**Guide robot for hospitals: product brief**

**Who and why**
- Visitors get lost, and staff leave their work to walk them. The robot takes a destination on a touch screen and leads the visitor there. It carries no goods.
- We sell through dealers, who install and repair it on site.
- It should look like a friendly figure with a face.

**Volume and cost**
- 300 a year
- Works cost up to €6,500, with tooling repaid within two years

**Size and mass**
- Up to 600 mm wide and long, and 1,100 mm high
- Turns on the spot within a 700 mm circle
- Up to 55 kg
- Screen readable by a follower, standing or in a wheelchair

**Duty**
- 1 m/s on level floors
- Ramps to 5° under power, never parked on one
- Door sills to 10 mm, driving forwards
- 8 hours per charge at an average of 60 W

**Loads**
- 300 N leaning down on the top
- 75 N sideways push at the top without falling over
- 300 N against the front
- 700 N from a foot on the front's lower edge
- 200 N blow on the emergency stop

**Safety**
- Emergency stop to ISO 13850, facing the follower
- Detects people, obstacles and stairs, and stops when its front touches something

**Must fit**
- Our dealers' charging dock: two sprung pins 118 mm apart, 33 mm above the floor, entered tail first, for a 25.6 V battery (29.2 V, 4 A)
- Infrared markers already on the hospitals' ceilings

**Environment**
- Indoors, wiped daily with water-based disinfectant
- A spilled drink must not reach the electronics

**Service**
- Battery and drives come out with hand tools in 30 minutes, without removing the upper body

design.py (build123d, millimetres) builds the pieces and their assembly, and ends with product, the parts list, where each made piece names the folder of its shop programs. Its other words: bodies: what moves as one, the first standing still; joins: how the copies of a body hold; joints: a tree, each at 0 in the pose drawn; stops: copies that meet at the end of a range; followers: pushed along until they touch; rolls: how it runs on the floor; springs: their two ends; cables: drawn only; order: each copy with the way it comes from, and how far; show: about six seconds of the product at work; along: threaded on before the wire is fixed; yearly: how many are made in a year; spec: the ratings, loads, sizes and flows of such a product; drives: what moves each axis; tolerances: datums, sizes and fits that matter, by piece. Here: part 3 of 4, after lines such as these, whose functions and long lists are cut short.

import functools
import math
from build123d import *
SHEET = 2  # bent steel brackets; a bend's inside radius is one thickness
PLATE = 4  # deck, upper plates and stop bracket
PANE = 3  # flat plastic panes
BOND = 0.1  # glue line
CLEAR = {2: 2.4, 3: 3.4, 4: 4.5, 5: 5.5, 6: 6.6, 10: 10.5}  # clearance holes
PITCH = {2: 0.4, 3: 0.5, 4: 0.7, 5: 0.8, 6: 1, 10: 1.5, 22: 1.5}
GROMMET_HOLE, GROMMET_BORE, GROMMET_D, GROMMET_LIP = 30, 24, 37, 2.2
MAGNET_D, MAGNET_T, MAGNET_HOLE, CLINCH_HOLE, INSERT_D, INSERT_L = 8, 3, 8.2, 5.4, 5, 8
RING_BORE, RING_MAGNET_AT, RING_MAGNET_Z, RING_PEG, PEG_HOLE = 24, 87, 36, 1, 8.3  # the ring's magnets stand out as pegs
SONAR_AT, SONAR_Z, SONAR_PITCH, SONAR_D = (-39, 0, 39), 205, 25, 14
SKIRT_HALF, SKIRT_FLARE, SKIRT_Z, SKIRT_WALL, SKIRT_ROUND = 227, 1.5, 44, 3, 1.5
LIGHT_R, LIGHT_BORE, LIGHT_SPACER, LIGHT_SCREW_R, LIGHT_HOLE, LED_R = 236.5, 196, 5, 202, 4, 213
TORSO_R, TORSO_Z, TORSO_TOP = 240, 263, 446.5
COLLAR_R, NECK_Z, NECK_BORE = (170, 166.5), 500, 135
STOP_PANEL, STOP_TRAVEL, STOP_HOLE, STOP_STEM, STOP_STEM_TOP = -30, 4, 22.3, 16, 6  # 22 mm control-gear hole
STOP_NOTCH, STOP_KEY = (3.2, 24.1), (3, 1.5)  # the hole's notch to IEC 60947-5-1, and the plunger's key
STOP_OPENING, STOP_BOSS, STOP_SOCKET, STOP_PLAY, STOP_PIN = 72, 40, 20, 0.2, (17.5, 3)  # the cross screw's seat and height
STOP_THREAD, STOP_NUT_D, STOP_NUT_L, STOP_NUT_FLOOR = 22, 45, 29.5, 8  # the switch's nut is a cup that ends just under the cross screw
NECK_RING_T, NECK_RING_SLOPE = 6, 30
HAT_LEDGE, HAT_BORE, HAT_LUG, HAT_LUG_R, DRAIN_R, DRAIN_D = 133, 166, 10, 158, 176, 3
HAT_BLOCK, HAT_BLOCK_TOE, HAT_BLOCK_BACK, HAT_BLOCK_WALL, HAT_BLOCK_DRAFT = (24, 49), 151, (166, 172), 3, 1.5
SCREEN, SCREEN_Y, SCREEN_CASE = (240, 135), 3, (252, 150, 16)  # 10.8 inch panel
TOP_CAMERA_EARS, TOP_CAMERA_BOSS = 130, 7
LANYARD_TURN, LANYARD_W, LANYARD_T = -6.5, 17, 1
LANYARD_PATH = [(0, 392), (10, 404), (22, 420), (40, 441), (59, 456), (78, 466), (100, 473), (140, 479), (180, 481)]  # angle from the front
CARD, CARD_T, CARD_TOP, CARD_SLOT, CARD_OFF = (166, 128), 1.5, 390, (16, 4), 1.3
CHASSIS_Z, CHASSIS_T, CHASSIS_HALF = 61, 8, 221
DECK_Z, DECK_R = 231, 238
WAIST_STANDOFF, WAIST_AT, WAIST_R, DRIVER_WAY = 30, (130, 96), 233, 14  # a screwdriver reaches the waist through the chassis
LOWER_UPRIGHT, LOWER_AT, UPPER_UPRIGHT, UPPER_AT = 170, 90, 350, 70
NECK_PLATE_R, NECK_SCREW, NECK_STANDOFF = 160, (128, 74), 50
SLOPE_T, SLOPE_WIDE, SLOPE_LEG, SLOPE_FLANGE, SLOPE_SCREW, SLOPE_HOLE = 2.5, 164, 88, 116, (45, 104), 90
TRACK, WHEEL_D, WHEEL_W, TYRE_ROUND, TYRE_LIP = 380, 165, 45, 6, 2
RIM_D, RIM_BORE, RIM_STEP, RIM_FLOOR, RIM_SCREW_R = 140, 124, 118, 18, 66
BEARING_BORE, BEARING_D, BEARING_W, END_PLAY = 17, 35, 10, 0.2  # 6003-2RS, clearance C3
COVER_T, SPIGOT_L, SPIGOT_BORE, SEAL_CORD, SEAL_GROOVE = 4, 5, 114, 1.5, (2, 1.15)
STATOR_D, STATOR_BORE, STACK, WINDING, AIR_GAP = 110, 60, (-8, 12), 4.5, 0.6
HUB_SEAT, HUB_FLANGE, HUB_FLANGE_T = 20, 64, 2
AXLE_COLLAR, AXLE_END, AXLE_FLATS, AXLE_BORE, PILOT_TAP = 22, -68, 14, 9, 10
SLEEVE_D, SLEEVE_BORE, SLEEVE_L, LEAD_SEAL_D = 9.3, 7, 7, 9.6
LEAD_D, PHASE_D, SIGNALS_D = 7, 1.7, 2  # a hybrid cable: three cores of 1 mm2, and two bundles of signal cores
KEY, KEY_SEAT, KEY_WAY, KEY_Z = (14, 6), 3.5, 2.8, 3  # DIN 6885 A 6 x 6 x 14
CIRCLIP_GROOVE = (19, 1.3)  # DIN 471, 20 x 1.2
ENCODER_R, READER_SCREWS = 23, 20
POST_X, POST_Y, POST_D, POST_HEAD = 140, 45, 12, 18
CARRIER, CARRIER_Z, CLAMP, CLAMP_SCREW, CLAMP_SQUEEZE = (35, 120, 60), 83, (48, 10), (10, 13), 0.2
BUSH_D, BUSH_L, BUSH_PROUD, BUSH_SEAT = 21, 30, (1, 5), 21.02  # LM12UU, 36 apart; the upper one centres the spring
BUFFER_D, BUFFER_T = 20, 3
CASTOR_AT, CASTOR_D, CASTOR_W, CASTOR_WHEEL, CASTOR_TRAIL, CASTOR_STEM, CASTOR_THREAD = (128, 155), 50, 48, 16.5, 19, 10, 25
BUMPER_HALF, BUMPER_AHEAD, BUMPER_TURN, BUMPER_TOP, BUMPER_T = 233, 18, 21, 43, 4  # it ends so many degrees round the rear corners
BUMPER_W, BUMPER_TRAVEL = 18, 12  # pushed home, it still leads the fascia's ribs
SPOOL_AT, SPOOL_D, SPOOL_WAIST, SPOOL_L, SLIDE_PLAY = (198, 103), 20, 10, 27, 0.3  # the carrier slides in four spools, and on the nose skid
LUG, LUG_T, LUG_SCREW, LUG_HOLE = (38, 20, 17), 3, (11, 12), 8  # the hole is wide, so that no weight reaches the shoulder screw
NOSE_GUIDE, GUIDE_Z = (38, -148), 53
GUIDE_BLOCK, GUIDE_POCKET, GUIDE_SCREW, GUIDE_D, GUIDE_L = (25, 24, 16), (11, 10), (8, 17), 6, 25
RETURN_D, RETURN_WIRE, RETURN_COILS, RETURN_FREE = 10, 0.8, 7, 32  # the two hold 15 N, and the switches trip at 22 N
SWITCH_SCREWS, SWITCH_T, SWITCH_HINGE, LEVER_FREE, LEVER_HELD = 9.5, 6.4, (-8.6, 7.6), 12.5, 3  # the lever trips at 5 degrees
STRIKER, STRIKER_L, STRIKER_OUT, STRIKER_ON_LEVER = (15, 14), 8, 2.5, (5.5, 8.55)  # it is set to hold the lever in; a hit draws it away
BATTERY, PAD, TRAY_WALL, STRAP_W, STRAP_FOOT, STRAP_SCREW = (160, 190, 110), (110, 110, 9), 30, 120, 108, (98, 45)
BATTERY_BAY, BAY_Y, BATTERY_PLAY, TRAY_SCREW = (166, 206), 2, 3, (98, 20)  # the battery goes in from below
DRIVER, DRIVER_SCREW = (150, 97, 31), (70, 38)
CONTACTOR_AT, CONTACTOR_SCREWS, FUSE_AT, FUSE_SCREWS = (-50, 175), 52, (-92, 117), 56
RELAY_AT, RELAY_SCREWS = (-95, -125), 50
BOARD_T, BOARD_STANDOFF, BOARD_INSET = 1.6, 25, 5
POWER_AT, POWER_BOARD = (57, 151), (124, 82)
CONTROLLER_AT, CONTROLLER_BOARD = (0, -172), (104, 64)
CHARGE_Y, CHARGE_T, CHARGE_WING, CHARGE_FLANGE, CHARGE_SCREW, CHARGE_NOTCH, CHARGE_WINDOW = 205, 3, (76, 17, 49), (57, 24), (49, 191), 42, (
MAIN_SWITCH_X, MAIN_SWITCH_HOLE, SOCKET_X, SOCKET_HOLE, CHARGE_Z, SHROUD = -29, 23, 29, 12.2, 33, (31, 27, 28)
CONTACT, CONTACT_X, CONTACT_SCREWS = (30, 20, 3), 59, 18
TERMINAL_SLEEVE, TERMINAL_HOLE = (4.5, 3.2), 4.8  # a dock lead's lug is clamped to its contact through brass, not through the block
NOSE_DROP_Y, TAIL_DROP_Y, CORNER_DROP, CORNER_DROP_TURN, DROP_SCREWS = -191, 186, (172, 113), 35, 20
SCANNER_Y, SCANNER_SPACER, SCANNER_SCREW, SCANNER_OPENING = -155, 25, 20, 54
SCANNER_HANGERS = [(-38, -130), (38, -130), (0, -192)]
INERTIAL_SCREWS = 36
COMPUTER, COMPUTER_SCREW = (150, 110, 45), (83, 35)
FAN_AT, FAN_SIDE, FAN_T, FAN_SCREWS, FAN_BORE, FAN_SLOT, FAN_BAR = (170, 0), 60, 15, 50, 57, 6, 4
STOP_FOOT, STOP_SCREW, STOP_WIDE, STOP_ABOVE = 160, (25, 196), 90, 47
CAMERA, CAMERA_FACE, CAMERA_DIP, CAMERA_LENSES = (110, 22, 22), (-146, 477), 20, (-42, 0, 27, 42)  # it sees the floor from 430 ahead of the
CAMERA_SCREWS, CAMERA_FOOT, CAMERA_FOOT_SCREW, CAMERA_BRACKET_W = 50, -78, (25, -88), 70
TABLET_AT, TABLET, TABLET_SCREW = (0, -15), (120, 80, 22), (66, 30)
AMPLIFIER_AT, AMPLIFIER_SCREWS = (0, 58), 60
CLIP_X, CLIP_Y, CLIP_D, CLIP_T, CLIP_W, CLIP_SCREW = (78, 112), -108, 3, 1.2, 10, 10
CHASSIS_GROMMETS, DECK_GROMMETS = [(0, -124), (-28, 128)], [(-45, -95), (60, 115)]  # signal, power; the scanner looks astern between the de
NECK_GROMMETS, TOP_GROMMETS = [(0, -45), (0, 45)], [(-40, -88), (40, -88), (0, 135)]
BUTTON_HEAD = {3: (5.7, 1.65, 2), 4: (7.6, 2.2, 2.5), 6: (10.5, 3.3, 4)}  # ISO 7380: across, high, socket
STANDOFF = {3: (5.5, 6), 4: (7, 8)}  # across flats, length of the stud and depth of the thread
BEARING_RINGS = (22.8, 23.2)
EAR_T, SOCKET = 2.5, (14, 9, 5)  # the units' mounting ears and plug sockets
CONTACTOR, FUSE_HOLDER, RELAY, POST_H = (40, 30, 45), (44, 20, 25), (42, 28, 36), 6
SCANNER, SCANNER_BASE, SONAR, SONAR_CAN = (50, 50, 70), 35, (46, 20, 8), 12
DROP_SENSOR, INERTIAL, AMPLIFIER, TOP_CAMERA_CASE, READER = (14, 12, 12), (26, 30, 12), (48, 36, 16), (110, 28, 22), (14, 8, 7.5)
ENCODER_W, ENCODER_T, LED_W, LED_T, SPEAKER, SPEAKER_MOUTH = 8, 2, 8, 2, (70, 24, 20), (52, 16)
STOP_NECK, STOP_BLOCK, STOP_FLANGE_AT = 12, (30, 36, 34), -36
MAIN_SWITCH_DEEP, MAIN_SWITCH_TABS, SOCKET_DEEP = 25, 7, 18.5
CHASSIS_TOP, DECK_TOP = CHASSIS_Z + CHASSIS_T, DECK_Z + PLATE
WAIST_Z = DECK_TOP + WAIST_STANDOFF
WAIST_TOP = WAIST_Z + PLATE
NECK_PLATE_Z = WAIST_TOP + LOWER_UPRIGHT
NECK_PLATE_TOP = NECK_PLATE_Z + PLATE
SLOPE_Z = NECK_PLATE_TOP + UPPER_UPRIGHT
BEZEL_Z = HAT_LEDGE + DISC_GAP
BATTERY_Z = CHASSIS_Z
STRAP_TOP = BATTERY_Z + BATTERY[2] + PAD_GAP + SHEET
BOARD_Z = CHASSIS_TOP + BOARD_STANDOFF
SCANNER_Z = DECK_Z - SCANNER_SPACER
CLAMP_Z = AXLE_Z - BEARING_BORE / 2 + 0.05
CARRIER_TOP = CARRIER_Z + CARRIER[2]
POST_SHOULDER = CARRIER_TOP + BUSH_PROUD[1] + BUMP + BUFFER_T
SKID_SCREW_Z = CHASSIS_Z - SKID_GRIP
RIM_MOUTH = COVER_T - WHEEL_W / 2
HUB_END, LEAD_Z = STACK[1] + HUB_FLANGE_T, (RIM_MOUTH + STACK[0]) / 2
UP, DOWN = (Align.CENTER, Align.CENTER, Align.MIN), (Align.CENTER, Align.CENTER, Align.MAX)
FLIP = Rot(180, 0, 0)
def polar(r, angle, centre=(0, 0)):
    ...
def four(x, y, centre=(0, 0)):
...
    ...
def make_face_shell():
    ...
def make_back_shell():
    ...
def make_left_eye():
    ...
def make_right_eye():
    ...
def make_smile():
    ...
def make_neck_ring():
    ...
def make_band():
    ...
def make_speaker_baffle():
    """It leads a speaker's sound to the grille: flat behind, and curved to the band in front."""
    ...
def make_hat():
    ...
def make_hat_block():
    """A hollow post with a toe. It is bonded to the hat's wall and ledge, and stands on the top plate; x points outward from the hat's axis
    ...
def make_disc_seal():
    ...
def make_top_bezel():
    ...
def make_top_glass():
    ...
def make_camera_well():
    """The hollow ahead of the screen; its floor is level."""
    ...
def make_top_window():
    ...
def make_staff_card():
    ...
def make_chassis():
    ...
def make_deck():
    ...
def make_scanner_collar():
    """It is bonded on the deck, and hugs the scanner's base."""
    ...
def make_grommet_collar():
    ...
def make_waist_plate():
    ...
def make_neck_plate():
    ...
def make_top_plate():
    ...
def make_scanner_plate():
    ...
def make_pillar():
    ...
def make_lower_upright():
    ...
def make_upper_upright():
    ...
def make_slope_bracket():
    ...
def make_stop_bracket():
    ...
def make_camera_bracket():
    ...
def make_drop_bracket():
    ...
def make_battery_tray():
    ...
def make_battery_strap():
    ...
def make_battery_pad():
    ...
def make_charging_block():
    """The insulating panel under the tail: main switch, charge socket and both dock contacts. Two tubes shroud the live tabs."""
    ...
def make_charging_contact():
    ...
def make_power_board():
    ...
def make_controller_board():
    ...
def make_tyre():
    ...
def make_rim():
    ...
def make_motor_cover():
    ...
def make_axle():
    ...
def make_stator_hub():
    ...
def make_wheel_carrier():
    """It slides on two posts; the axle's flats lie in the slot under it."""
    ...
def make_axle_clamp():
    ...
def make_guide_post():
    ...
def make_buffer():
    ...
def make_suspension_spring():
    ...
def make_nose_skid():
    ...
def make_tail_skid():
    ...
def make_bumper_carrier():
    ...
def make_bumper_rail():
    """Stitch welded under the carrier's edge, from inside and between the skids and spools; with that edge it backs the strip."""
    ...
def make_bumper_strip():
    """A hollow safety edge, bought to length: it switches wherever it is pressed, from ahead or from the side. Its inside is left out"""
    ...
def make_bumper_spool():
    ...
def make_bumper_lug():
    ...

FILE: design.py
def make_bumper_block():
    wide, long, high = GUIDE_BLOCK
    with BuildPart() as block:
        Box(wide, long, high, align=(Align.CENTER, Align.MIN, Align.CENTER))
        with Locations(Rot(-90, 0, 0)):
            Cylinder(GUIDE_POCKET[0] / 2, GUIDE_POCKET[1], align=UP, mode=Mode.SUBTRACT)
            Cylinder(2.5, long, align=UP, mode=Mode.SUBTRACT)
        extrude(circles(pair(*GUIDE_SCREW), CLEAR[4]), amount=high, both=True, mode=Mode.SUBTRACT)
    return block.part


def make_bumper_spring():
    return tube(RETURN_D, RETURN_D - 2 * RETURN_WIRE, GUIDE_L - LUG_T)


# ---------------------------------------------------------------- bought fasteners

def shank(d, length):
    """A thread at its major diameter, from z = 0 down."""
    return [(0, -length), (d / 2 - 0.12 * d, -length), (d / 2, 0.12 * d - length), (d / 2, 0)]


def key_socket(across, top, deep):
    with BuildPart() as socket:
        with BuildSketch(Plane.XY.offset(top)):
            RegularPolygon(across / 2, 6, major_radius=False)
        extrude(amount=-deep)
    return socket.part


def button_screw(d, length):
    across, high, key = BUTTON_HEAD[d]
    with BuildPart() as screw:
        with BuildSketch(Plane.XZ):
            with BuildLine():
                Polyline((0.2 * across, high), (0, high), *shank(d, length), (across / 2, 0), (across / 2, 0.15 * high))
                RadiusArc((across / 2, 0.15 * high), (0.2 * across, high), -0.55 * across)
            make_face()
        revolve(axis=Axis.Z)
        add(key_socket(key, high, 0.6 * high), mode=Mode.SUBTRACT)
    return screw.part


def pan_screw(thread, across, high):
    with BuildPart() as screw:
        add(turned([*thread, (across / 2, 0), (across / 2, 0.55 * high), (0.3 * across, high), (0, high)]))
        with Locations(Pos(0, 0, high), Pos(0, 0, high) * Rot(0, 0, 90)):
            Box(0.5 * across, 0.12 * across, high, mode=Mode.SUBTRACT)
    return screw.part


def small_screw(length):
    return pan_screw(shank(2, length), 4, 1.6)


def tapping_screw(length):
    return pan_screw([(0, -length), (0.3, -length), (1.45, 2.3 - length), (1.45, 0)], 5.5, 2.4)


def make_striker():
    with BuildPart() as screw:
        add(turned([*shank(3, STRIKER_L), (0, 0)]))
        add(key_socket(1.5, 0, 2), mode=Mode.SUBTRACT)
    return screw.part


def cap_screw(length):
    with BuildPart() as screw:
        add(turned([*shank(5, length), (4.25, 0), (4.25, 4.5), (3.85, 5), (0, 5)]))
        add(key_socket(4, 5, 2.5), mode=Mode.SUBTRACT)
    return screw.part


def make_shoulder_screw():
    """ISO 7379: neck and M5 thread below z = 0, the ground shoulder and the head above."""
    r = GUIDE_D / 2
    with BuildPart() as screw:
        add(turned([*shank(5, 9.5)[:3], (2.5, -2.4), (1.93, -2.4), (1.93, 0), (r - 0.2, 0), (r, 0.2), (r, GUIDE_L), (5, GUIDE_L), (5, GUIDE_L + 4.1), (4.6, GUIDE_L + 4.5), (0, GUIDE_L + 4.5)]))
        add(key_socket(3, GUIDE_L + 4.5, 2.4), mode=Mode.SUBTRACT)
    return screw.part


def nut(d, across, high):
    with BuildPart() as body:
        add(turned([(d / 2, 0), (across / 2, 0), (0.6 * across, 0.12 * high), (0.6 * across, 0.88 * high), (across / 2, high), (d / 2, high)]))
        add(key_socket(across, high, high), mode=Mode.INTERSECT)
    return body.part


def make_castor_nut():
    with BuildPart() as lock_nut:
        add(nut(CASTOR_STEM, 16, 8.4))
        add(turned([(CASTOR_STEM / 2, 8.4), (7.5, 8.4), (7.5, 10.3), (6.4, 11.4), (CASTOR_STEM / 2, 11.4)]))
    return lock_nut.part


def make_clinch_nut():
    return turned([(2, -0.9), (CLINCH_HOLE / 2, -0.9), (CLINCH_HOLE / 2, 0), (3.95, 0), (3.95, 2), (2, 2)])


def make_magnet():
    with BuildPart() as magnet:
        Cylinder(MAGNET_D / 2, MAGNET_T, align=UP)
        chamfer(magnet.edges().filter_by(GeomType.CIRCLE), 0.15)
    return magnet.part


def make_cable_clip():
    # The cable runs along y. Both legs lie under the screw, and are drawn as one
    with BuildPart() as clip:
        with Locations(Pos(0, 0, CLIP_D / 2 + CLIP_T) * Rot(90, 0, 0)):
            Cylinder(CLIP_D / 2 + CLIP_T, CLIP_W)
        Box(CLIP_SCREW + CLIP_W / 2, CLIP_W, 2 * CLIP_T, align=(Align.MIN, Align.CENTER, Align.MIN))
        fillet(clip.edges().filter_by(Axis.Z).group_by(Axis.X)[-1], 4)
        with Locations(Pos(0, 0, CLIP_D / 2 + CLIP_T) * Rot(90, 0, 0)):
            Cylinder(CLIP_D / 2, CLIP_W, mode=Mode.SUBTRACT)
        with Locations((CLIP_SCREW, 0)):
            Cylinder(2.2, CLIP_W, mode=Mode.SUBTRACT)
    return clip.part


def standoff(d, length):
    across, stud = STANDOFF[d]
    with BuildPart() as post:
        add(key_socket(across, length, length))
        add(turned([*shank(d, stud), (0, 0)]))
        with Locations((0, 0, length)):
            Cylinder(d / 2, stud, align=DOWN, mode=Mode.SUBTRACT)
    return post.part


def make_waist_standoff():
    across = 10
    with BuildPart() as post:
        Cylinder(0.59 * across, WAIST_STANDOFF, align=UP)
        chamfer(post.edges().filter_by(GeomType.CIRCLE), 0.08 * across)
        with BuildSketch():
            RegularPolygon(across / 2, 6, major_radius=False, rotation=30)
        extrude(amount=WAIST_STANDOFF, mode=Mode.INTERSECT)
        Cylinder(3, WAIST_STANDOFF, align=UP, mode=Mode.SUBTRACT)
    return post.part


def grommet(panel):
    """It lies on the plate's top, at z = 0."""
    bore, hole, rim = GROMMET_BORE / 2, GROMMET_HOLE / 2, GROMMET_D / 2
    with BuildPart() as ring:
        add(turned([(bore, GROMMET_LIP), (rim, GROMMET_LIP), (rim, 0), (hole, 0), (hole, -panel), (hole + 1.2, -panel), (hole - 0.5, -panel - GROMMET_LIP), (bore, -panel - GROMMET_LIP)]))
        fillet(ring.edges().filter_by(GeomType.CIRCLE).group_by(Axis.Z)[-1], 0.9)
    return ring.part


# ---------------------------------------------------------------- bought parts of the running gear

def make_stator():
    """A stack of 27 teeth with its coils."""
    with BuildPart() as stator:
        with Locations((0, 0, STACK[0])):
            add(tube(STATOR_D, STATOR_BORE, STACK[1] - STACK[0]))
        with PolarLocations(STATOR_D / 2, 27):
            Box(5, 2, WHEEL_W, mode=Mode.SUBTRACT)
        with BuildPart(mode=Mode.PRIVATE) as coils:
            with Locations((0, 0, STACK[0] - WINDING)):
                add(tube(STATOR_D - 6, STATOR_BORE + 10, STACK[1] - STACK[0] + 2 * WINDING))
            fillet(coils.edges().filter_by(GeomType.CIRCLE), 3)
        add(coils.part)
    return stator.part


def make_magnet_ring():
    """Thirty magnets in a steel ring."""
    inner, high = STATOR_D + 2 * AIR_GAP, STACK[1] - STACK[0] + 2
    with BuildPart() as ring:
        add(tube(RIM_BORE - BOND, inner, high))
        with PolarLocations(inner / 2, 30):
            Box(6, 1, high, align=UP, mode=Mode.SUBTRACT)
    return ring.part


def make_encoder_reader():
    with BuildPart() as reader:
        add(cased(READER, pair(READER_SCREWS / 2), 2, ear=2))
    return reader.part


def make_key():
    with BuildPart() as key:
        with BuildSketch():
            SlotOverall(*KEY)
        extrude(amount=KEY[1])
        chamfer(key.edges().filter_by(Plane.XY), 0.3)
    return key.part


def make_circlip():
    inner, lug = CIRCLIP_GROOVE[0] / 2, 4
    with BuildPart() as ring:
        with BuildSketch():
            with Locations((0, 0.5)):
                Circle(inner + 2.1)
            with Locations(*pair(3.8, -0.6 * inner)):
                Rectangle(lug, inner + lug, align=(Align.CENTER, Align.MAX))
            Circle(inner + lug, mode=Mode.INTERSECT)
            Circle(inner, mode=Mode.SUBTRACT)
            Rectangle(3.6, 2 * inner, align=(Align.CENTER, Align.MAX), mode=Mode.SUBTRACT)
            add(circles(pair(3.8, -10.9), 2), mode=Mode.SUBTRACT)
        extrude(amount=1.2)
    return ring.part


def make_seal():
    with BuildPart() as ring:
        Torus((RIM_BORE - SEAL_CORD) / 2, SEAL_CORD / 2)
    return ring.part

def make_lead_seal():
    """It shuts the axle's mouth, and grips the cable's sheath."""
    return tube(LEAD_SEAL_D, LEAD_D, SLEEVE_L)


def make_bush():
    with BuildPart() as bush:
        Cylinder(BUSH_D / 2, BUSH_L, align=UP)
        chamfer(bush.edges().filter_by(GeomType.CIRCLE), 0.4)
        with Locations((0, 0, 3.5), (0, 0, BUSH_L - 4.8)):
            add(tube(BUSH_D + 1, BUSH_D - 1, 1.3), mode=Mode.SUBTRACT)
        Cylinder(POST_D / 2 + 0.02, BUSH_L, align=UP, mode=Mode.SUBTRACT)
    return bush.part


CASTOR_AXLE = Pos(CASTOR_TRAIL, 0, CASTOR_D / 2 - CHASSIS_Z) * Rot(90, 0, 0)


def make_castor_stem():
    with BuildPart() as stem:
        Cylinder(CASTOR_STEM / 2, CASTOR_THREAD, align=UP)
        chamfer(stem.edges().sort_by(Axis.Z)[-1], 1)
        add(key_socket(16, 0, 3))
        Cylinder(4, 25.5, align=DOWN)
    return stem.part


def make_castor_hood():
    gap = CASTOR_W - 2 * CASTOR_WHEEL
    with BuildPart() as hood:
        with BuildSketch(Plane(CASTOR_AXLE)):
            Circle(CASTOR_D / 2 + 3)
            Rectangle(3 * CASTOR_D, 3 * CASTOR_D, align=(Align.CENTER, Align.MAX), mode=Mode.SUBTRACT)  # it ends at the axle, so that the wheels meet a sill first
        extrude(amount=CASTOR_W / 2 - 0.5, both=True)
        fillet(hood.edges().filter_by(GeomType.CIRCLE), 1.5)
        with Locations((0, 0, -3.2)):
            Cylinder(gap / 2 + 1.5, CASTOR_D / 2, align=DOWN)
        with Locations(CASTOR_AXLE):
            Cylinder(0.3 * CASTOR_D, gap)
            with Locations(*[(0, 0, s * (CASTOR_W + gap) / 4) for s in (1, -1)]):
                Cylinder(CASTOR_D / 2 + 1, CASTOR_WHEEL, mode=Mode.SUBTRACT)
            Cylinder(3, CASTOR_W - 8)
        Cylinder(4.1, 25.7, align=DOWN, mode=Mode.SUBTRACT)
    return hood.part


def make_castor_wheel():
    """Along z, outward from the castor's middle."""
    outer = CASTOR_W / 2
    with BuildPart() as wheel:
        with Locations((0, 0, outer)):
            Cylinder(CASTOR_D / 2, CASTOR_WHEEL - 0.3, align=DOWN)
        fillet(wheel.edges().filter_by(GeomType.CIRCLE), 2.5)
        with Locations((0, 0, outer - 1.5)):
            add(tube(0.72 * CASTOR_D, 0.24 * CASTOR_D, 2), mode=Mode.SUBTRACT)
        Cylinder(3.1, outer - 3.9, align=UP, mode=Mode.SUBTRACT)
    return wheel.part


# ---------------------------------------------------------------- bought switches

def make_switch_case():
    with BuildPart() as case:
        with Locations((0, 2.2)):
            Box(19.8, 10.2, SWITCH_T)
        chamfer(case.edges().filter_by(Axis.Z), 0.4)
        with Locations(*pair(SWITCH_SCREWS / 2)):
            Cylinder(2.35 / 2, SWITCH_T, mode=Mode.SUBTRACT)
        with Locations((-2.5, 5.9)):
            Box(2.9, 2.8, 2.1, mode=Mode.SUBTRACT)
        with Locations(SWITCH_HINGE):
            Cylinder(0.65, 3.8, mode=Mode.SUBTRACT)
        with Locations((-8, -6.1), (0.8, -6.1), (8, -6.1)):
            Box(0.5, 6.4, 3.2)
    return case.part


def make_switch_lever():
    with BuildPart() as lever:
        with Locations(Pos(*SWITCH_HINGE) * Rot(0, 0, LEVER_FREE)):
            Cylinder(0.6, 3.6)
            Box(16, 0.3, 3.6, align=(Align.MIN, Align.CENTER, Align.CENTER))
        with Locations(Pos(-2.5, 6.3) * Rot(-90, 0, 0)):
            Cylinder(1, 2.55, align=UP)
    return lever.part


def make_main_switch_body():
    r, body = MAIN_SWITCH_HOLE / 2 - 0.15, 17
    with BuildPart() as switch:
        Cylinder(13, 2.2, align=UP)
        fillet(switch.edges().group_by(Axis.Z)[-1], 1.1)
        Cylinder(r, body, align=DOWN)
        with BuildSketch(Plane.XZ):
            Polygon((-r - 0.8, -SHEET), (1 - r, 1 - body), (r - 1, 1 - body), (r + 0.8, -SHEET), align=None)  # snap wings
        extrude(amount=2.5, both=True)
        Sphere(9.8, mode=Mode.SUBTRACT)
        with Locations(*[(0, s * MAIN_SWITCH_TABS / 2, -body) for s in (1, -1)]):
            Box(6.3, 0.8, MAIN_SWITCH_DEEP - body, align=DOWN)
    return switch.part


def make_main_switch_rocker():
    with BuildPart() as rocker:
        with Locations(Rot(10, 0, 0)):
            Sphere(9.6)
            with Locations((0, 0, -4.8)):
                Box(20, 20, 10, align=DOWN, mode=Mode.SUBTRACT)
            for side, align in ((1, Align.MIN), (-1, Align.MAX)):
                with Locations(Location((0, 0, 2), (10 * side, 0, 0))):
                    Box(30, 30, 20, align=(Align.CENTER, align, Align.MIN), mode=Mode.SUBTRACT)
    return rocker.part


def make_charge_socket():
    with BuildPart() as socket:
        add(turned([(0, -14), (6, -14), (6, 0), (6.9, 0), (6.9, 1.5), (6.4, 2), (3.15, 2), (3.15, -8), (1.2, -8), (1.2, 1), (0, 1)]))
        with Locations((0, 0, -14), (0, 4, -14), (0, -4, -14)):
            Box(2.2, 0.4, SOCKET_DEEP - 14, align=DOWN)
    return socket.part


def make_stop_switch():
    """Its contact block lies behind the bracket, and its threaded neck stands through it; a lug in the bracket's notch clocks it."""
    back = STOP_PANEL - PLATE
    with BuildPart() as switch:
        with Locations((0, 0, back)):
            Box(*STOP_BLOCK, align=DOWN)
            fillet(switch.edges().filter_by(Axis.Z), 3)
            Cylinder(STOP_THREAD / 2, STOP_NECK, align=UP)
            Box(STOP_NOTCH[0] - 0.2, STOP_NOTCH[1] - STOP_HOLE / 2 - 0.2, PLATE - 1, align=(Align.CENTER, Align.MAX, Align.MIN))
        with Locations((0, 0, STOP_FLANGE_AT)):
            Box(STOP_KEY[0] + 0.1, STOP_STEM / 2 + STOP_KEY[1] + 0.1, -STOP_FLANGE_AT, align=(Align.CENTER, Align.MAX, Align.MIN), mode=Mode.SUBTRACT)
            Cylinder(STOP_STEM / 2 + 0.05, -STOP_FLANGE_AT, align=UP, mode=Mode.SUBTRACT)
            Cylinder(STOP_STEM / 2 + 2.1, 2 + STOP_TRAVEL, align=DOWN, mode=Mode.SUBTRACT)
    return switch.part


def make_stop_plunger():
    """A key keeps it from turning, and the cap's screw enters its cross hole."""
    r = STOP_STEM / 2
    with BuildPart() as plunger:
        add(turned([(0, STOP_FLANGE_AT - 2), (r + 2, STOP_FLANGE_AT - 2), (r + 2, STOP_FLANGE_AT), (r, STOP_FLANGE_AT), (r, STOP_STEM_TOP - 0.7), (r - 0.7, STOP_STEM_TOP), (0, STOP_STEM_TOP)]))
        with Locations((0, 0, STOP_FLANGE_AT)):
            Box(STOP_KEY[0], r + STOP_KEY[1], STOP_NECK, align=(Align.CENTER, Align.MAX, Align.MIN))
        with Locations(STOP_PIN_SEAT):
            Cylinder(1.5, 2 * STOP_PIN[0], align=DOWN, mode=Mode.SUBTRACT)
    return plunger.part


# ---------------------------------------------------------------- bought electrics

def port(unit, name):
    at, way = PORTS[unit][name]
    return Location(Plane(at, x_dir=(0, 1, 0) if way[0] else (1, 0, 0), z_dir=way))


def sockets(unit):
    """The keyed sockets of a unit."""
    wide, high, deep = SOCKET
    with BuildPart() as socket:
        Box(wide, high, deep, align=UP)
        with BuildSketch():
            Rectangle(wide - 2, high - 2)
            with Locations((wide / 2 - 1, high / 2 - 1)):
                Rectangle(3, 3, mode=Mode.SUBTRACT)
        extrude(amount=deep, mode=Mode.SUBTRACT)
    return [port(unit, name) * socket.part for name in PORTS[unit]]


def cased(size, screws=(), d=0, ear=EAR_T):
    """A case that stands on z = 0, with an ear for each screw."""
    with BuildPart() as case:
        Box(*size, align=UP)
        fillet(case.edges().filter_by(Axis.Z), min(size) / 8)
        if screws:
            with BuildSketch():
                for x, y in screws:
                    with Locations((x / 2, y)):
                        SlotCenterToCenter(abs(x), 2.5 * d)
                add(circles(screws, CLEAR[d]), mode=Mode.SUBTRACT)
            extrude(amount=ear)
    return case.part


def unit(name, size, screws=(), d=0):
    with BuildPart() as body:
        add(cased(size, screws, d))
        if name in PORTS:
            add(sockets(name))
        if name in TERMINALS:
            with Locations(*[(x, y, size[2]) for x, y in TERMINALS[name]]):
                Cylinder(3, POST_H, align=UP)
    return body.part


def make_battery():
    return unit("battery", BATTERY)


def make_motor_driver():
    return unit("driver", DRIVER_CASE, four(*DRIVER_SCREW), 4)


def make_contactor():
    return unit("contactor", CONTACTOR, pair(CONTACTOR_SCREWS / 2), 4)


def make_fuse_holder():
    return unit("fuse", FUSE_HOLDER, pair(FUSE_SCREWS / 2), 4)


def make_brake_relay():
    return unit("relay", RELAY, pair(RELAY_SCREWS / 2), 4)


def make_inertial_unit():
    return unit("inertial", INERTIAL, pair(INERTIAL_SCREWS / 2), 3)


def make_screen_computer():
    return unit("tablet", TABLET, four(*TABLET_SCREW), 3)


def make_amplifier():
    return unit("amplifier", AMPLIFIER, pair(AMPLIFIER_SCREWS / 2), 3)


def make_navigation_computer():
    with BuildPart() as computer:
        add(unit("computer", COMPUTER, four(*COMPUTER_SCREW), 4))
        with Locations((0, 0, COMPUTER[2])):
            with GridLocations(0, 9, 1, 11):
                Box(COMPUTER[0], 5, 6, align=DOWN, mode=Mode.SUBTRACT)  # cooling fins
    return computer.part


def make_scanner():
    with BuildPart() as scanner:
        add(unit("scanner", (*SCANNER[:2], SCANNER_BASE)))
        Cylinder(SCANNER[0] / 2 - 2, SCANNER[2], align=UP)
        fillet(scanner.edges().sort_by(Axis.Z)[-1], 3)
        with Locations(*[(x, y - SCANNER_Y) for x, y in SCANNER_HOLES]):
            Cylinder(1.5, 6, align=UP, mode=Mode.SUBTRACT)
    return scanner.part


def make_sonar():
    """Two transducers on one case; their faces lie at the cover's skin."""
    with BuildPart() as sonar:
        with Locations(Pos(0, 0, -SONAR_CAN) * FLIP):
            add(cased(SONAR))
        with Locations(*[(x, 0, -0.8) for x, _ in pair(SONAR_PITCH / 2)]):
            Cylinder(SONAR_D / 2 - BOND, SONAR_CAN, align=DOWN)
            Cylinder(SONAR_D / 2 - 1.2, 1, align=DOWN, mode=Mode.SUBTRACT)
    return sonar.part


def make_drop_sensor():
    with BuildPart() as sensor:
        add(cased(DROP_SENSOR, pair(DROP_SCREWS / 2), 3))
        with Locations(*[(x, 0, DROP_SENSOR[2]) for x, _ in pair(3.2)]):
            Cylinder(2.5, 2, align=DOWN, mode=Mode.SUBTRACT)
    return sensor.part


def make_depth_camera():
    """It looks along z; its back lies on the bracket."""
    with BuildPart() as camera:
        add(unit("camera", CAMERA))
        with Locations(*[(x, 0, CAMERA[2]) for x in CAMERA_LENSES]):
            Cylinder(6, 1.5, align=DOWN, mode=Mode.SUBTRACT)
        with Locations(*pair(CAMERA_SCREWS / 2)):
            Cylinder(1.5, 6, align=UP, mode=Mode.SUBTRACT)
    return camera.part


def make_top_camera():
    """Its face lies at z = 0: a lens between two infrared lamps."""
    with BuildPart() as camera:
        add(unit("top camera", TOP_CAMERA_CASE, pair(TOP_CAMERA_EARS / 2), 3))
        Cylinder(8, TOP_CAMERA_BOSS, align=DOWN)
        with Locations(*pair(34)):
            Cylinder(10, TOP_CAMERA_BOSS / 2, align=DOWN)
    return camera.part


def make_touch_screen():
    """Its case is bonded all round under the glass, and sealant fills the seam."""
    with BuildPart() as screen:
        add(unit("screen", SCREEN_CASE))
        with BuildSketch(Plane.XY.offset(SCREEN_CASE[2])):
            RectangleRounded(*SCREEN, 1)
        extrude(amount=PANE + BOND)
    return screen.part


def make_speaker():
    """A driver in a closed box. Its face lies at z = 0, and the sound goes up."""
    with BuildPart() as speaker:
        with Locations(FLIP):
            add(cased(SPEAKER))
        with BuildSketch():
            SlotOverall(*SPEAKER_MOUTH)
        extrude(amount=-3, mode=Mode.SUBTRACT)
    return speaker.part


def make_microphone():
    with BuildPart() as capsule:
        Cylinder(9.7 / 2, 4.5, align=DOWN)
        Cylinder(3.5, 0.2, align=DOWN, mode=Mode.SUBTRACT)
    return capsule.part


def make_led_strip():
    with BuildPart() as strip:
        add(tube(2 * LED_R + LED_W, 2 * LED_R - LED_W, 0.5))
        with PolarLocations(LED_R, 60):
            Box(3.5, 2.8, LED_T, align=UP)
    return strip.part


def fan_square():
    with BuildSketch() as square:
        RectangleRounded(FAN_SIDE, FAN_SIDE, 4.2)
        add(circles(four(FAN_SCREWS / 2, FAN_SCREWS / 2), 4.3), mode=Mode.SUBTRACT)
        Circle(FAN_BORE / 2, mode=Mode.SUBTRACT)
    return square.sketch


def make_fan_frame():
    with BuildPart() as frame:
        extrude(fan_square(), amount=FAN_T)
        Cylinder(14.5, 2.4, align=UP)
        with PolarLocations(21.5, 3, start_angle=-90):
            Box(16, 3.8, 2.4, align=UP)
    return frame.part


def make_fan_rotor():
    with BuildPart() as rotor:
        with Locations((0, 0, 2.8)):
            Cylinder(14.5, FAN_T - 3.3, align=UP)
        with PolarLocations(20.5, 7):
            with Locations((0, 0, 8.6)):
                Box(13, 16, 0.9, rotation=(38, 0, 0))
    return rotor.part


# ---------------------------------------------------------------- lanyard

def make_lanyard():
    """A ribbon that lies round the neck; its loop goes through the card's slot."""
    course = Edge.make_spline([Vector(point) for point in LANYARD_PATH])
    half = [(max(p.X, 1), p.Y) for p in (course @ (k / 20) for k in range(21))]
    way = [*half, *[(360 - angle, z) for angle, z in half[-2::-1]]]
    hems = [Edge.make_spline([Vector(*polar(max(torso_r(z + h), collar_r(z + h)) + 0.05, angle - 90), z + h) for angle, z in way]) for h in (-LANYARD_W / 2, LANYARD_W / 2)]
    with BuildPart() as lanyard:
        thicken(Face.make_surface_from_curves(*hems), amount=LANYARD_T)
        with BuildSketch(Plane(BADGE * Rot(0, 90, 0))):
            with Locations((-CARD_OFF - CARD_T / 2, 4)):
                RectangleRounded(CARD_T + 2.2, 22, 1)
                with Locations((0, -3.9)):
                    Rectangle(CARD_T + 0.2, 11, mode=Mode.SUBTRACT)
        extrude(amount=CARD_SLOT[0] / 2 - 2, both=True)
    return lanyard.part


# ---------------------------------------------------------------- places of the small parts

def on_top(places, z):
    return [Pos(x, y, z) for x, y in places]


def beneath(places, z):
    return [Pos(x, y, z) * FLIP for x, y in places]


def in_frames(frames, places):
    return [frame * place for frame in frames for place in places]


BEARINGS = in_frames(WHEELS, [Pos(0, 0, RIM_FLOOR), Pos(0, 0, RIM_MOUTH - BEARING_W)])
CARRIERS = [side * Pos(POST_X, 0) for side in HALVES]
READER_SEAT = Pos(0, -ENCODER_R, STACK[0]) * FLIP
FACING_FRONT = Rot(90, 0, 0)
HELD_IN = Pos(*SWITCH_HINGE) * Rot(0, 0, LEVER_HELD - LEVER_FREE) * Pos(*SWITCH_HINGE).inverse()

if __name__ == "__main__":
    m2x6, m2x10 = small_screw(6), small_screw(10)
    m3x6, m3x8, m3x12 = [button_screw(3, length) for length in (6, 8, 12)]
    m4x8, m4x10, m4x16, m4x20, m4x35 = [button_screw(4, length) for length in (8, 10, 16, 20, 35)]
    m5x20, m5x35, m6x16, m6x20 = cap_screw(20), cap_screw(35), button_screw(6, 16), button_screw(6, 20)
    inner_ring, outer_ring = tube(BEARING_RINGS[0], BEARING_BORE, BEARING_W), tube(BEARING_D, BEARING_RINGS[1], BEARING_W)
    encoder_ring, sleeve, lead_seal = tube(2 * ENCODER_R + ENCODER_W, 2 * ENCODER_R - ENCODER_W, ENCODER_T), tube(SLEEVE_D, SLEEVE_BORE, SLEEVE_L), make_lead_seal()
    insert, light_spacer, scanner_spacer = turned([(2, 0), (2, -INSERT_L), (INSERT_D / 2, -INSERT_L), (INSERT_D / 2, 0)]), tube(6, 3.2, LIGHT_SPACER), tube(8, 4.3, SCANNER_SPACER)
    waist_standoff, clinch_nut, magnet, cable_clip, terminal_sleeve = make_waist_standoff(), make_clinch_nut(), make_magnet(), make_cable_clip(), tube(*TERMINAL_SLEEVE, CHARGE_T)
    board_standoff, neck_standoff, hat_block, baffle = standoff(3, BOARD_STANDOFF), standoff(4, NECK_STANDOFF), make_hat_block(), make_speaker_baffle()
    chassis_grommet, plate_grommet, castor_nut = grommet(CHASSIS_T), grommet(PLATE), make_castor_nut()
    wheel_cap, wheel_ring, reflector, foot_block, fork = make_wheel_cap(), make_wheel_ring(), make_reflector(), make_foot_block(), make_cover_fork()
    pillar, lower_upright, upper_upright, contact = make_pillar(), make_lower_upright(), make_upper_upright(), make_charging_contact()
    tyre, rim, motor_cover, axle, stator_hub = make_tyre(), make_rim(), make_motor_cover(), make_axle(), make_stator_hub()
    stator, magnet_ring, reader, key, circlip, seal = make_stator(), make_magnet_ring(), make_encoder_reader(), make_key(), make_circlip(), make_seal()
    carrier, clamp, post, buffer, spring, bush = make_wheel_carrier(), make_axle_clamp(), make_guide_post(), make_buffer(), make_suspension_spring(), make_bush()
    castor_stem, castor_hood, castor_wheel = make_castor_stem(), make_castor_hood(), make_castor_wheel()
    nose_skid, tail_skid, spool, grommet_collar = make_nose_skid(), make_tail_skid(), make_bumper_spool(), make_grommet_collar()
    lug, block, bumper_spring, shoulder_screw, switch_case, switch_lever = make_bumper_lug(), make_bumper_block(), make_bumper_spring(), make_shoulder_screw(), make_switch_case(), make_switch_lever()
    sonar, drop_sensor, drop_bracket, speaker, striker, top_camera_screw = make_sonar(), make_drop_sensor(), make_drop_bracket(), make_speaker(), make_striker(), tapping_screw(9.5)

    assembly = Compound(children=[
        Pos(0, 0, CHASSIS_Z) * make_chassis(),  # Chassis-1
        *[place * pillar for place in on_top(PILLARS, CHASSIS_TOP)],  # Pillar
        *[place * m6x20 for place in beneath(PILLARS, CHASSIS_Z)],  # Pillar screw
        *[place * chassis_grommet for place in on_top(CHASSIS_GROMMETS, CHASSIS_TOP)],  # Chassis grommet
        *[place * castor_stem for place in CASTORS],  # Castor stem
        *[place * castor_hood for place in CASTORS],  # Castor hood
        *[place * castor_wheel for place in in_frames(CASTORS, [CASTOR_AXLE, CASTOR_AXLE * FLIP])],  # Castor wheel
        *[place * castor_nut for place in on_top(four(*CASTOR_AT), CHASSIS_TOP)],  # Castor nut
        *[place * nose_skid for place in NOSE_SKIDS],  # Nose skid
        *[place * tail_skid for place in TAIL_SKIDS],  # Tail skid
        *[place * m5x20 for place in beneath(SKID_SCREWS, SKID_SCREW_Z)],  # Skid screw

        *[place * axle for place in WHEELS],  # Axle
        *[place * Pos(0, 0, AXLE_END) * lead_seal for place in WHEELS],  # Lead seal
        *[place * Pos(0, AXLE_COLLAR / 2, LEAD_Z) * FACING_FRONT * sleeve for place in WHEELS],  # Lead sleeve
        *[place * Plane((0, HUB_SEAT / 2 - KEY_SEAT, KEY_Z), ABOVE, REAR).location * key for place in WHEELS],  # Key
        *[place * stator_hub for place in WHEELS],  # Stator hub
        *[place * stator for place in WHEELS],  # Motor stator
        *[place * Pos(0, 0, HUB_END) * circlip for place in WHEELS],  # Circlip
        *[place * READER_SEAT * reader for place in WHEELS],  # Encoder reader
        *[place * m2x6 for place in in_frames([wheel * READER_SEAT for wheel in WHEELS], on_top(pair(READER_SCREWS / 2), 2))],  # Reader screw
        *[place * inner_ring for place in BEARINGS],  # Bearing inner ring
        *[place * outer_ring for place in BEARINGS],  # Bearing outer ring
        *[place * rim for place in WHEELS],  # Rim
        *[place * Pos(0, 0, STACK[0] - 1) * magnet_ring for place in WHEELS],  # Motor rotor
        *[place * tyre for place in WHEELS],  # Tyre
        *[place * motor_cover for place in WHEELS],  # Motor cover
        *[place * Pos(0, 0, RIM_MOUTH) * encoder_ring for place in WHEELS],  # Encoder ring
        *[place * Pos(0, 0, RIM_MOUTH + SPIGOT_L / 2) * seal for place in WHEELS],  # Cover seal
        *[place * m4x10 for place in in_frames(WHEELS, beneath([polar(RIM_SCREW_R, 60 * k) for k in range(6)], -WHEEL_W / 2))],  # Motor screw
        *[place * carrier for place in CARRIERS],  # Wheel carrier
        *[place * Pos(0, 0, CLAMP_Z - CLAMP[1]) * clamp for place in CARRIERS],  # Axle clamp
        *[place * m5x20 for place in in_frames(CARRIERS, beneath(four(*CLAMP_SCREW), CLAMP_Z - CLAMP[1]))],  # Clamp screw
        *[place * bush for place in [*beneath(POSTS, CARRIER_TOP + BUSH_PROUD[1]), *on_top(POSTS, CARRIER_Z - BUSH_PROUD[0])]],  # Bush
        *[place * post for place in on_top(POSTS, CHASSIS_TOP)],  # Guide post
        *[place * buffer for place in [*on_top(POSTS, POST_SHOULDER - BUFFER_T), *on_top(POSTS, CHASSIS_TOP)]],  # Buffer
        *[place * spring for place in on_top(POSTS, CARRIER_TOP)],  # Suspension spring
        *[place * m6x16 for place in beneath(POSTS, CHASSIS_Z)],  # Post screw

        Pos(0, 0, 0) * make_skirt(),  # Skirt-1
        *[place * m4x8 for place in beneath(SKIRT_SCREWS, CHASSIS_Z - SKIRT_WALL)],  # Skirt screw
        Pos(0, 0, BUMPER_TOP - BUMPER_T) * make_bumper_carrier(),  # Bumper carrier-1
        Pos(0, 0, BUMPER_TOP - BUMPER_T) * make_bumper_rail(),  # Bumper rail-1
        Pos(0, 0, BUMPER_TOP) * make_bumper_strip(),  # Bumper strip-1
        *[place * spool for place in on_top(SPOOLS, CHASSIS_Z - SPOOL_L)],  # Bumper spool
        *[place * m5x35 for place in beneath(SPOOLS, CHASSIS_Z - SPOOL_L)],  # Spool screw
        *[place * HALVES[1] * lug for place in on_top(GUIDES, BUMPER_TOP)],  # Bumper lug
        *[place * m4x8 for place in on_top(LUG_SCREWS, BUMPER_TOP + LUG_T)],  # Lug screw
        *[place * Pos(0, STRIKER_L) * Rot(-90, 0, 0) * striker for place in STRIKERS],  # Striker
        *[place * Pos(0, BUMPER_TRAVEL) * block for place in on_top(GUIDES, GUIDE_Z)],  # Bumper block
        *[place * Pos(0, GUIDE_L - LUG_T) * FACING_FRONT * bumper_spring for place in on_top(GUIDES, GUIDE_Z)],  # Bumper spring
        *[place * Pos(0, GUIDE_L - LUG_T) * FACING_FRONT * shoulder_screw for place in on_top(GUIDES, GUIDE_Z)],  # Shoulder screw
        *[place * m4x20 for place in beneath(GUIDE_SCREWS, CHASSIS_Z - GUIDE_BLOCK[2])],  # Block screw
        *[place * switch_case for place in SWITCHES],  # Bumper switch
        *[place * HELD_IN * switch_lever for place in SWITCHES],  # Bumper switch lever
        *[place * m2x10 for place in beneath(SWITCH_HOLES, CHASSIS_Z - SWITCH_T)],  # Switch screw
        *[place * drop_bracket for place in DROP_BRACKETS],  # Drop bracket
        *[place * m3x8 for place in beneath(DROP_FOOT_HOLES, CHASSIS_Z - SHEET)],  # Drop bracket screw
        *[place * drop_sensor for place in DROPS],  # Drop sensor
        *[place * m3x6 for place in in_frames(DROPS, on_top(pair(DROP_SCREWS / 2), EAR_T))],  # Drop sensor screw
        *[place * cable_clip for place in CLIPS],  # Cable clip
        *[place * m4x8 for place in beneath(CLIP_SCREWS, CHASSIS_Z - 2 * CLIP_T)],  # Clip screw

        Pos(0, 0, 0) * make_charging_block(),  # Charging block-1
        *[place * contact for place in CONTACTS],  # Charging contact
        *[Pos(x, CHARGE_Y, CHARGE_Z) * FACING_FRONT * terminal_sleeve for x in DOCK_TERMINALS],  # Terminal sleeve
        *[place * m3x6 for place in in_frames(CONTACTS, beneath(pair(CONTACT_SCREWS / 2), -CHARGE_T))],  # Contact screw
        MAIN_SWITCH * make_main_switch_body(),  # Main switch-1
        MAIN_SWITCH * make_main_switch_rocker(),  # Main switch rocker-1
        CHARGE_SOCKET * make_charge_socket(),  # Charge socket-1
        CHARGE_SOCKET * Pos(0, 0, -CHARGE_T) * FLIP * nut(12, 14, 4.3),  # Charge socket nut-1
        *[place * m4x8 for place in beneath(pair(*CHARGE_SCREW), CHASSIS_Z - CHARGE_T)],  # Charging block screw
        Pos(0, 0, BATTERY_Z - SHEET) * make_battery_tray(),  # Battery tray-1
        *[place * m4x8 for place in beneath(four(*TRAY_SCREW), BATTERY_Z - SHEET)],  # Tray screw
        UNIT_AT["battery"] * make_battery(),  # Battery-1
        Pos(0, 0, STRAP_TOP - SHEET - PAD[2]) * make_battery_pad(),  # Battery pad-1
        Pos(0, 0, CHASSIS_TOP) * make_battery_strap(),  # Battery strap-1
        *[place * m4x8 for place in on_top(four(*STRAP_SCREW), CHASSIS_TOP + SHEET)],  # Strap screw

        *[place * clinch_nut for place in [*beneath(four(*DRIVER_SCREW), STRAP_TOP - SHEET), *in_frames([TOP_PLATE], beneath(SLOPE_HOLES, -PLATE - SLOPE_T))]],  # Clinch nut
        UNIT_AT["driver"] * make_motor_driver(),  # Motor driver-1
        *[place * m4x8 for place in on_top(four(*DRIVER_SCREW), STRAP_TOP + EAR_T)],  # Driver screw
        UNIT_AT["contactor"] * make_contactor(),  # Contactor-1
        UNIT_AT["fuse"] * make_fuse_holder(),  # Fuse holder-1
        UNIT_AT["relay"] * make_brake_relay(),  # Brake relay-1
        *[place * m4x8 for place in on_top(SWITCHGEAR_HOLES, CHASSIS_TOP + EAR_T)],  # Switchgear screw
        *[place * board_standoff for place in on_top(BOARD_HOLES, CHASSIS_TOP)],  # Board standoff
        Pos(*POWER_AT, BOARD_Z) * make_power_board(),  # Power board-1
        Pos(*CONTROLLER_AT, BOARD_Z) * make_controller_board(),  # Controller board-1
        *[place * m3x6 for place in on_top(BOARD_HOLES, BOARD_Z + BOARD_T)],  # Board screw

        Pos(0, 0, DECK_Z) * make_deck(),  # Deck-1
        *[place * plate_grommet for place in on_top(DECK_GROMMETS, DECK_TOP)],  # Deck grommet
        *[place * grommet_collar for place in on_top(DECK_GROMMETS, DECK_TOP)],  # Grommet collar
        Pos(0, SCANNER_Y, DECK_TOP) * make_scanner_collar(),  # Scanner collar-1
        *[place * m6x16 for place in on_top([*POSTS, *PILLARS], DECK_TOP)],  # Deck screw
        UNIT_AT["inertial"] * make_inertial_unit(),  # Inertial unit-1
        *[place * m3x6 for place in beneath(pair(INERTIAL_SCREWS / 2), DECK_Z - EAR_T)],  # Inertial unit screw
        Pos(0, 0, SCANNER_Z - PLATE) * make_scanner_plate(),  # Scanner plate-1
        UNIT_AT["scanner"] * make_scanner(),  # Laser scanner-1
        *[place * m3x8 for place in beneath(SCANNER_HOLES, SCANNER_Z - PLATE)],  # Scanner screw
        *[place * scanner_spacer for place in on_top(SCANNER_HANGERS, SCANNER_Z)],  # Scanner spacer
        *[place * m4x35 for place in on_top(SCANNER_HANGERS, DECK_TOP)],  # Hanger screw

        HALVES[0] * make_front_cover(),  # Front cover-1
        HALVES[1] * make_rear_cover(),  # Rear cover-1
        HALVES[0] * make_fascia(),  # Fascia-1
        *[place * wheel_cap for place in HALVES],  # Wheel cap
        *[place * wheel_ring for place in HALVES],  # Wheel ring
        *[place * Pos(0, 0, -RING_PEG) * magnet for place in in_frames(HALVES, RING_MAGNETS)],  # Ring magnet
        *[place * Pos(0, 0, -RING_PEG) * FLIP * magnet for place in in_frames(HALVES, RING_MAGNETS)],  # Cover magnet
        *[place * reflector for place in REFLECTORS],  # Reflector
        *[place * sonar for place in SONARS],  # Sonar
        *[place * foot_block for place in FOOT_BLOCKS],  # Foot block
        *[place * insert for place in beneath(FOOT_SCREWS, CHASSIS_TOP)],  # Insert
        *[place * m4x16 for place in beneath(FOOT_SCREWS, CHASSIS_Z)],  # Foot screw
        *[place * fork for place in FORKS],  # Cover fork
        Pos(0, 0, DECK_TOP) * make_led_strip(),  # LED strip-1
        *[place * light_spacer for place in on_top(LIGHT_SCREWS, DECK_TOP)],  # Light spacer
        Pos(0, 0, DECK_TOP + LIGHT_SPACER) * make_light_ring(),  # Light ring-1
        *[place * m3x12 for place in on_top(LIGHT_SCREWS, DECK_TOP + LIGHT_SPACER + PANE)],  # Light ring screw

        *[place * waist_standoff for place in on_top(four(*WAIST_AT), DECK_TOP)],  # Waist standoff
        Pos(0, 0, WAIST_Z) * make_waist_plate(),  # Waist plate-1
        *[place * m6x16 for place in [*on_top(four(*WAIST_AT), WAIST_TOP), *beneath(four(*WAIST_AT), DECK_Z)]],  # Waist screw
        *[place * plate_grommet for place in [*on_top(DECK_GROMMETS, WAIST_TOP), *on_top(NECK_GROMMETS, NECK_PLATE_TOP), *in_frames([TOP_PLATE], on_top(TOP_GROMMETS, 0))]],  # Plate grommet
        UNIT_AT["computer"] * make_navigation_computer(),  # Navigation computer-1
        *[place * m4x8 for place in on_top(four(*COMPUTER_SCREW), WAIST_TOP + EAR_T)],  # Computer screw
        FAN * make_fan_frame(),  # Fan frame-1
        FAN * make_fan_rotor(),  # Fan rotor-1
        *[place * m4x20 for place in on_top(FAN_HOLES, FAN.position.Z)],  # Fan screw
        Pos(0, 0, 0) * make_stop_bracket(),  # Stop bracket-1
        *[place * m4x8 for place in beneath(pair(*STOP_SCREW), WAIST_Z)],  # Stop bracket screw
        STOP * make_stop_switch(),  # Stop button-1
        STOP * make_stop_plunger(),  # Stop button plunger-1
        STOP * Pos(0, 0, STOP_PANEL) * make_stop_button_nut(),  # Stop button nut-1
        STOP * make_stop_bezel(),  # Stop bezel-1
        STOP * make_stop_cap(),  # Stop cap-1
        STOP * STOP_PIN_SEAT * tapping_screw(16),  # Stop cap screw-1
        *[place * lower_upright for place in on_top(four(LOWER_AT, LOWER_AT), WAIST_TOP)],  # Lower upright
        *[place * m6x16 for place in [*beneath(four(LOWER_AT, LOWER_AT), WAIST_Z), *on_top(four(LOWER_AT, LOWER_AT), NECK_PLATE_TOP)]],  # Lower upright screw
        Pos(0, 0, NECK_PLATE_Z) * make_neck_plate(),  # Neck plate-1
        *[place * upper_upright for place in on_top(four(UPPER_AT, UPPER_AT), NECK_PLATE_TOP)],  # Upper upright
        *[place * m6x16 for place in [*beneath(four(UPPER_AT, UPPER_AT), NECK_PLATE_Z), *on_top(four(UPPER_AT, UPPER_AT), SLOPE_Z + SLOPE_T)]],  # Upper upright screw

        Pos(0, 0, 0) * make_torso(),  # Torso-1
        *[place * neck_standoff for place in on_top(four(*NECK_SCREW), TORSO_TOP)],  # Neck standoff
        Pos(0, 0, 0) * make_camera_bracket(),  # Camera bracket-1
        UNIT_AT["camera"] * make_depth_camera(),  # Depth camera-1
        *[place * m3x6 for place in in_frames([UNIT_AT["camera"]], beneath(pair(CAMERA_SCREWS / 2), -SHEET))],  # Camera screw
        *[place * m4x8 for place in on_top(pair(*CAMERA_FOOT_SCREW), NECK_PLATE_TOP + SHEET)],  # Camera bracket screw
        Pos(0, 0, 0) * make_collar(),  # Collar-1
        NECK_PANE * make_neck_window(),  # Neck window-1
        Pos(0, 0, NECK_Z) * make_neck_ring(),  # Neck ring-1
        *[place * m4x16 for place in on_top(four(*NECK_SCREW), NECK_Z + NECK_RING_T)],  # Neck screw
        Pos(0, 0, 0) * make_face_shell(),  # Face shell-1
        Pos(0, 0, 0) * make_back_shell(),  # Back shell-1
        Pos(0, 0, 0) * make_left_eye(),  # Left eye-1
        Pos(0, 0, 0) * make_right_eye(),  # Right eye-1
        Pos(0, 0, 0) * make_smile(),  # Smile-1
        HAT * make_band(),  # Band-1
        HAT * MIC * make_microphone(),  # Microphone-1
        *[HAT * place * baffle for place in SPEAKERS],  # Speaker baffle
        *[HAT * place * speaker for place in SPEAKERS],  # Speaker

        Pos(0, 0, 0) * make_slope_bracket(),  # Slope bracket-1
        TOP_PLATE * Pos(0, 0, -PLATE) * make_top_plate(),  # Top plate-1
        *[TOP_PLATE * place * m4x10 for place in on_top(SLOPE_HOLES, 0)],  # Top plate screw
        UNIT_AT["tablet"] * make_screen_computer(),  # Screen computer-1
        UNIT_AT["amplifier"] * make_amplifier(),  # Amplifier-1
        *[TOP_PLATE * place * m3x6 for place in on_top(HAT_UNIT_HOLES, EAR_T)],  # Hat unit screw
        SCREEN_SEAT * make_touch_screen(),  # Touch screen-1
        HAT * make_hat(),  # Hat-1
        *[TOP_PLATE * place * hat_block for place in HAT_BLOCKS],  # Hat block
        *[TOP_PLATE * place * m4x8 for place in on_top(HAT_SCREWS, HAT_BLOCK_WALL)],  # Hat screw
        HAT * Pos(0, 0, HAT_LEDGE) * make_disc_seal(),  # Disc seal-1
        *[HAT * place * magnet for place in beneath(HAT_MAGNETS, BEZEL_Z)],  # Hat magnet
        *[HAT * place * magnet for place in on_top(HAT_MAGNETS, BEZEL_Z)],  # Bezel magnet
        HAT * Pos(0, 0, BEZEL_Z) * make_top_bezel(),  # Top bezel-1
        WELL * make_top_glass(),  # Top glass-1
        WELL * make_camera_well(),  # Camera well-1
        WELL * WELL_FLOOR * make_top_window(),  # Top window-1
        UNIT_AT["top camera"] * make_top_camera(),  # Top camera-1
        *[UNIT_AT["top camera"] * place * top_camera_screw for place in on_top(pair(TOP_CAMERA_EARS / 2), EAR_T)],  # Top camera screw

        Rot(0, 0, LANYARD_TURN) * make_lanyard(),  # Lanyard-1
        Rot(0, 0, LANYARD_TURN) * BADGE * Pos(0, 0, CARD_OFF) * make_staff_card(),  # Staff card-1
    ])


# ---------------------------------------------------------------- the product

PURPLE, WHITE, STEEL, ALUMINIUM = "#50309a paint", "white paint", "mild steel S235", "aluminium 6061-T6"
STOP_RED, STOP_YELLOW = "#cc0605 paint", "#fad201 paint"  # RAL 3020 on RAL 1023: an emergency stop is red on yellow, to ISO 13850 and IEC 60204-1


def made(material, finish, *names, **more):
    return {name: {"folder": name.lower().replace(" ", "_"), "material": material, "finish": finish, **more} for name in names}


def standard(size, *names):
    return {name: {"bought": size} for name in names}


def locked(size, *names):
    return standard(f"{size} with locking patch", *names)


def sold(what, material, finish, grams, **more):
    return {"bought": what, "material": material, "finish": finish, "grams": grams, **more}


def thread(male, d, start, end, at=(0, 0), pitch=None):
    return {"male": male, "d": d, "pitch": pitch or PITCH[d], "from": [*at, start], "to": [*at, end]}


def sold_standoff(d, length, grams):
    across, stud = STANDOFF[d]
    return sold(f"brass standoff M{d} x {length}, male-female, {across} across flats", "brass", "brass", grams,
                threads=[thread(True, d, 0, -stud), thread(False, d, length, length - stud)])


def sold_spacer(d, length, outside, grams):
    return sold(f"aluminium round spacer M{d} x {length}, plain, outside {outside}", "aluminium", "plain aluminium", grams)


def sold_grommet(panel, grams):
    return sold(f"rubber grommet for a 30 mm hole, 30 x 24, {panel} mm panel", "rubber", "black rubber", grams)


CASTOR, MOTOR, ENCODER = "twin-wheel swivel castor 50 mm with M10 x 25 stem, 40 kg", "frameless outer-rotor brushless motor 124 x 20, 24 V 100 W, 5 N m, Hall sensors, thermistor", "magnetic ring encoder 54 x 38, 1024 lines, 5 V"
MICROSWITCH, ROCKER, FAN_UNIT = "lever microswitch 20 x 10, changeover, 5 A", "round rocker switch, hole 23, on-off, sealed, 16 A 250 V", "axial fan 60 x 60 x 15, 12 V 1.6 W, 28 m3/h"
DC_SOCKET, STOP_BUTTON = "DC barrel socket, panel 5.5 x 2.5, M12, sealed, 30 V 5 A", "emergency stop button 22 mm, trigger action, pull to release, without cap, 2 NC, 3 A"

PIECES = {
    **made("ABS", WHITE, "Front cover", "Rear cover", "Fascia", "Wheel cap", "Face shell", "Back shell"),
    **made("PA12", STOP_RED, "Stop cap"),
    **made("ABS", PURPLE, "Torso", "Collar", "Hat"),
    **made("ABS", "black plastic", "Wheel ring", "Top bezel", "Speaker baffle"),
    **made("PA12", "black plastic", "Camera well", "Charging block"),
    **made("resin", "black plastic", "Left eye", "Right eye", "Smile"),
    **made("ABS", "white plastic", "Foot block", "Cover fork", "Neck ring", "Hat block"),
    **made("ABS", "#8c8e92 plastic", "Skirt"),
    **made("PC", "#101014 plastic", "Band"),
    **made("acrylic", "#101014 plastic", "Top glass"),
    **made("acrylic", "clear", "Neck window"),
    **made("acrylic", "#2c2c38 plastic", "Top window"),
    **made("acrylic", "#c8202c plastic", "Reflector"),
    **made("acrylic", "#d4dcff plastic", "Light ring"),
    **made("PC", "#d8dce8 plastic", "Staff card"),
    **made(STEEL, "zinc steel", "Chassis", "Stop bracket"),
    **made("structural steel S355", "zinc steel", "Axle clamp"),
    **made(STEEL, "black paint", "Deck"),
    **made("structural steel S355", WHITE, "Bumper carrier", "Bumper rail"),
    **made("steel DC01", "zinc steel", "Battery tray", "Battery strap", "Slope bracket", "Camera bracket", "Drop bracket"),
    **made("steel C45", "blackened steel", "Axle"),
    **made("bearing steel 100Cr6", "blackened steel", "Guide post"),
    **made("aluminium 5052-H32", "black anodised aluminium", "Waist plate"),
    **made("aluminium 5052-H32", "aluminium", "Neck plate", "Top plate", "Scanner plate"),
    **made(ALUMINIUM, "aluminium", "Pillar", "Rim", "Motor cover", "Stator hub", "Wheel carrier", "Bumper block"),
    **made("aluminium 6063-T6", "aluminium", "Lower upright", "Upper upright", "Bumper lug"),
    **made("brass C260", "nickel", "Charging contact"),
    **made("acetal (POM)", "black plastic", "Nose skid", "Tail skid"),
    **made("brass C360", "brass", "Bumper spool"),
    **made("rubber NBR", "black rubber", "Tyre", "Buffer", "Scanner collar", "Grommet collar"),
    **made("foam", "black foam", "Battery pad"),
    **made("spring steel", "spring steel", "Suspension spring", "Bumper spring"),
    **made("FR4", "green", "Power board", "Controller board"),
    **made("PA12", STOP_YELLOW, "Stop bezel"),
    **made("acetal (POM)", "black plastic", "Stop button nut", threads=[thread(False, STOP_THREAD, 0, STOP_NUT_FLOOR)]),

    **locked("ISO7045 M2x6", "Reader screw"),
    **locked("ISO7045 M2x10", "Switch screw"),
    **locked("ISO7380 M3x6", "Drop sensor screw", "Contact screw", "Board screw", "Inertial unit screw", "Camera screw", "Hat unit screw"),
    **locked("ISO7380 M3x8", "Scanner screw", "Drop bracket screw"),
    **locked("ISO4026 M3x8", "Striker"),
    **locked("ISO7380 M3x12", "Light ring screw"),
    **locked("ISO7380 M4x8", "Skirt screw", "Clip screw", "Charging block screw", "Tray screw", "Strap screw", "Driver screw", "Switchgear screw", "Computer screw", "Stop bracket screw",
             "Camera bracket screw", "Lug screw", "Hat screw"),
    **locked("ISO7380 M4x10", "Motor screw", "Top plate screw"),
    **locked("ISO7380 M4x16", "Foot screw", "Neck screw"),
    **locked("ISO7380 M4x20", "Block screw", "Fan screw"),
    **locked("ISO7380 M4x35", "Hanger screw"),
    **locked("ISO4762 M5x20", "Clamp screw", "Skid screw"),
    **locked("ISO4762 M5x35", "Spool screw"),
    **locked("ISO7380 M6x16", "Post screw", "Deck screw", "Waist screw", "Lower upright screw", "Upper upright screw"),
    **locked("ISO7380 M6x20", "Pillar screw"),
    **standard("TAPPING 2.9x9.5", "Top camera screw"),
    **standard("TAPPING 2.9x16", "Stop cap screw"),
    **standard("ISO7040 M10", "Castor nut"),
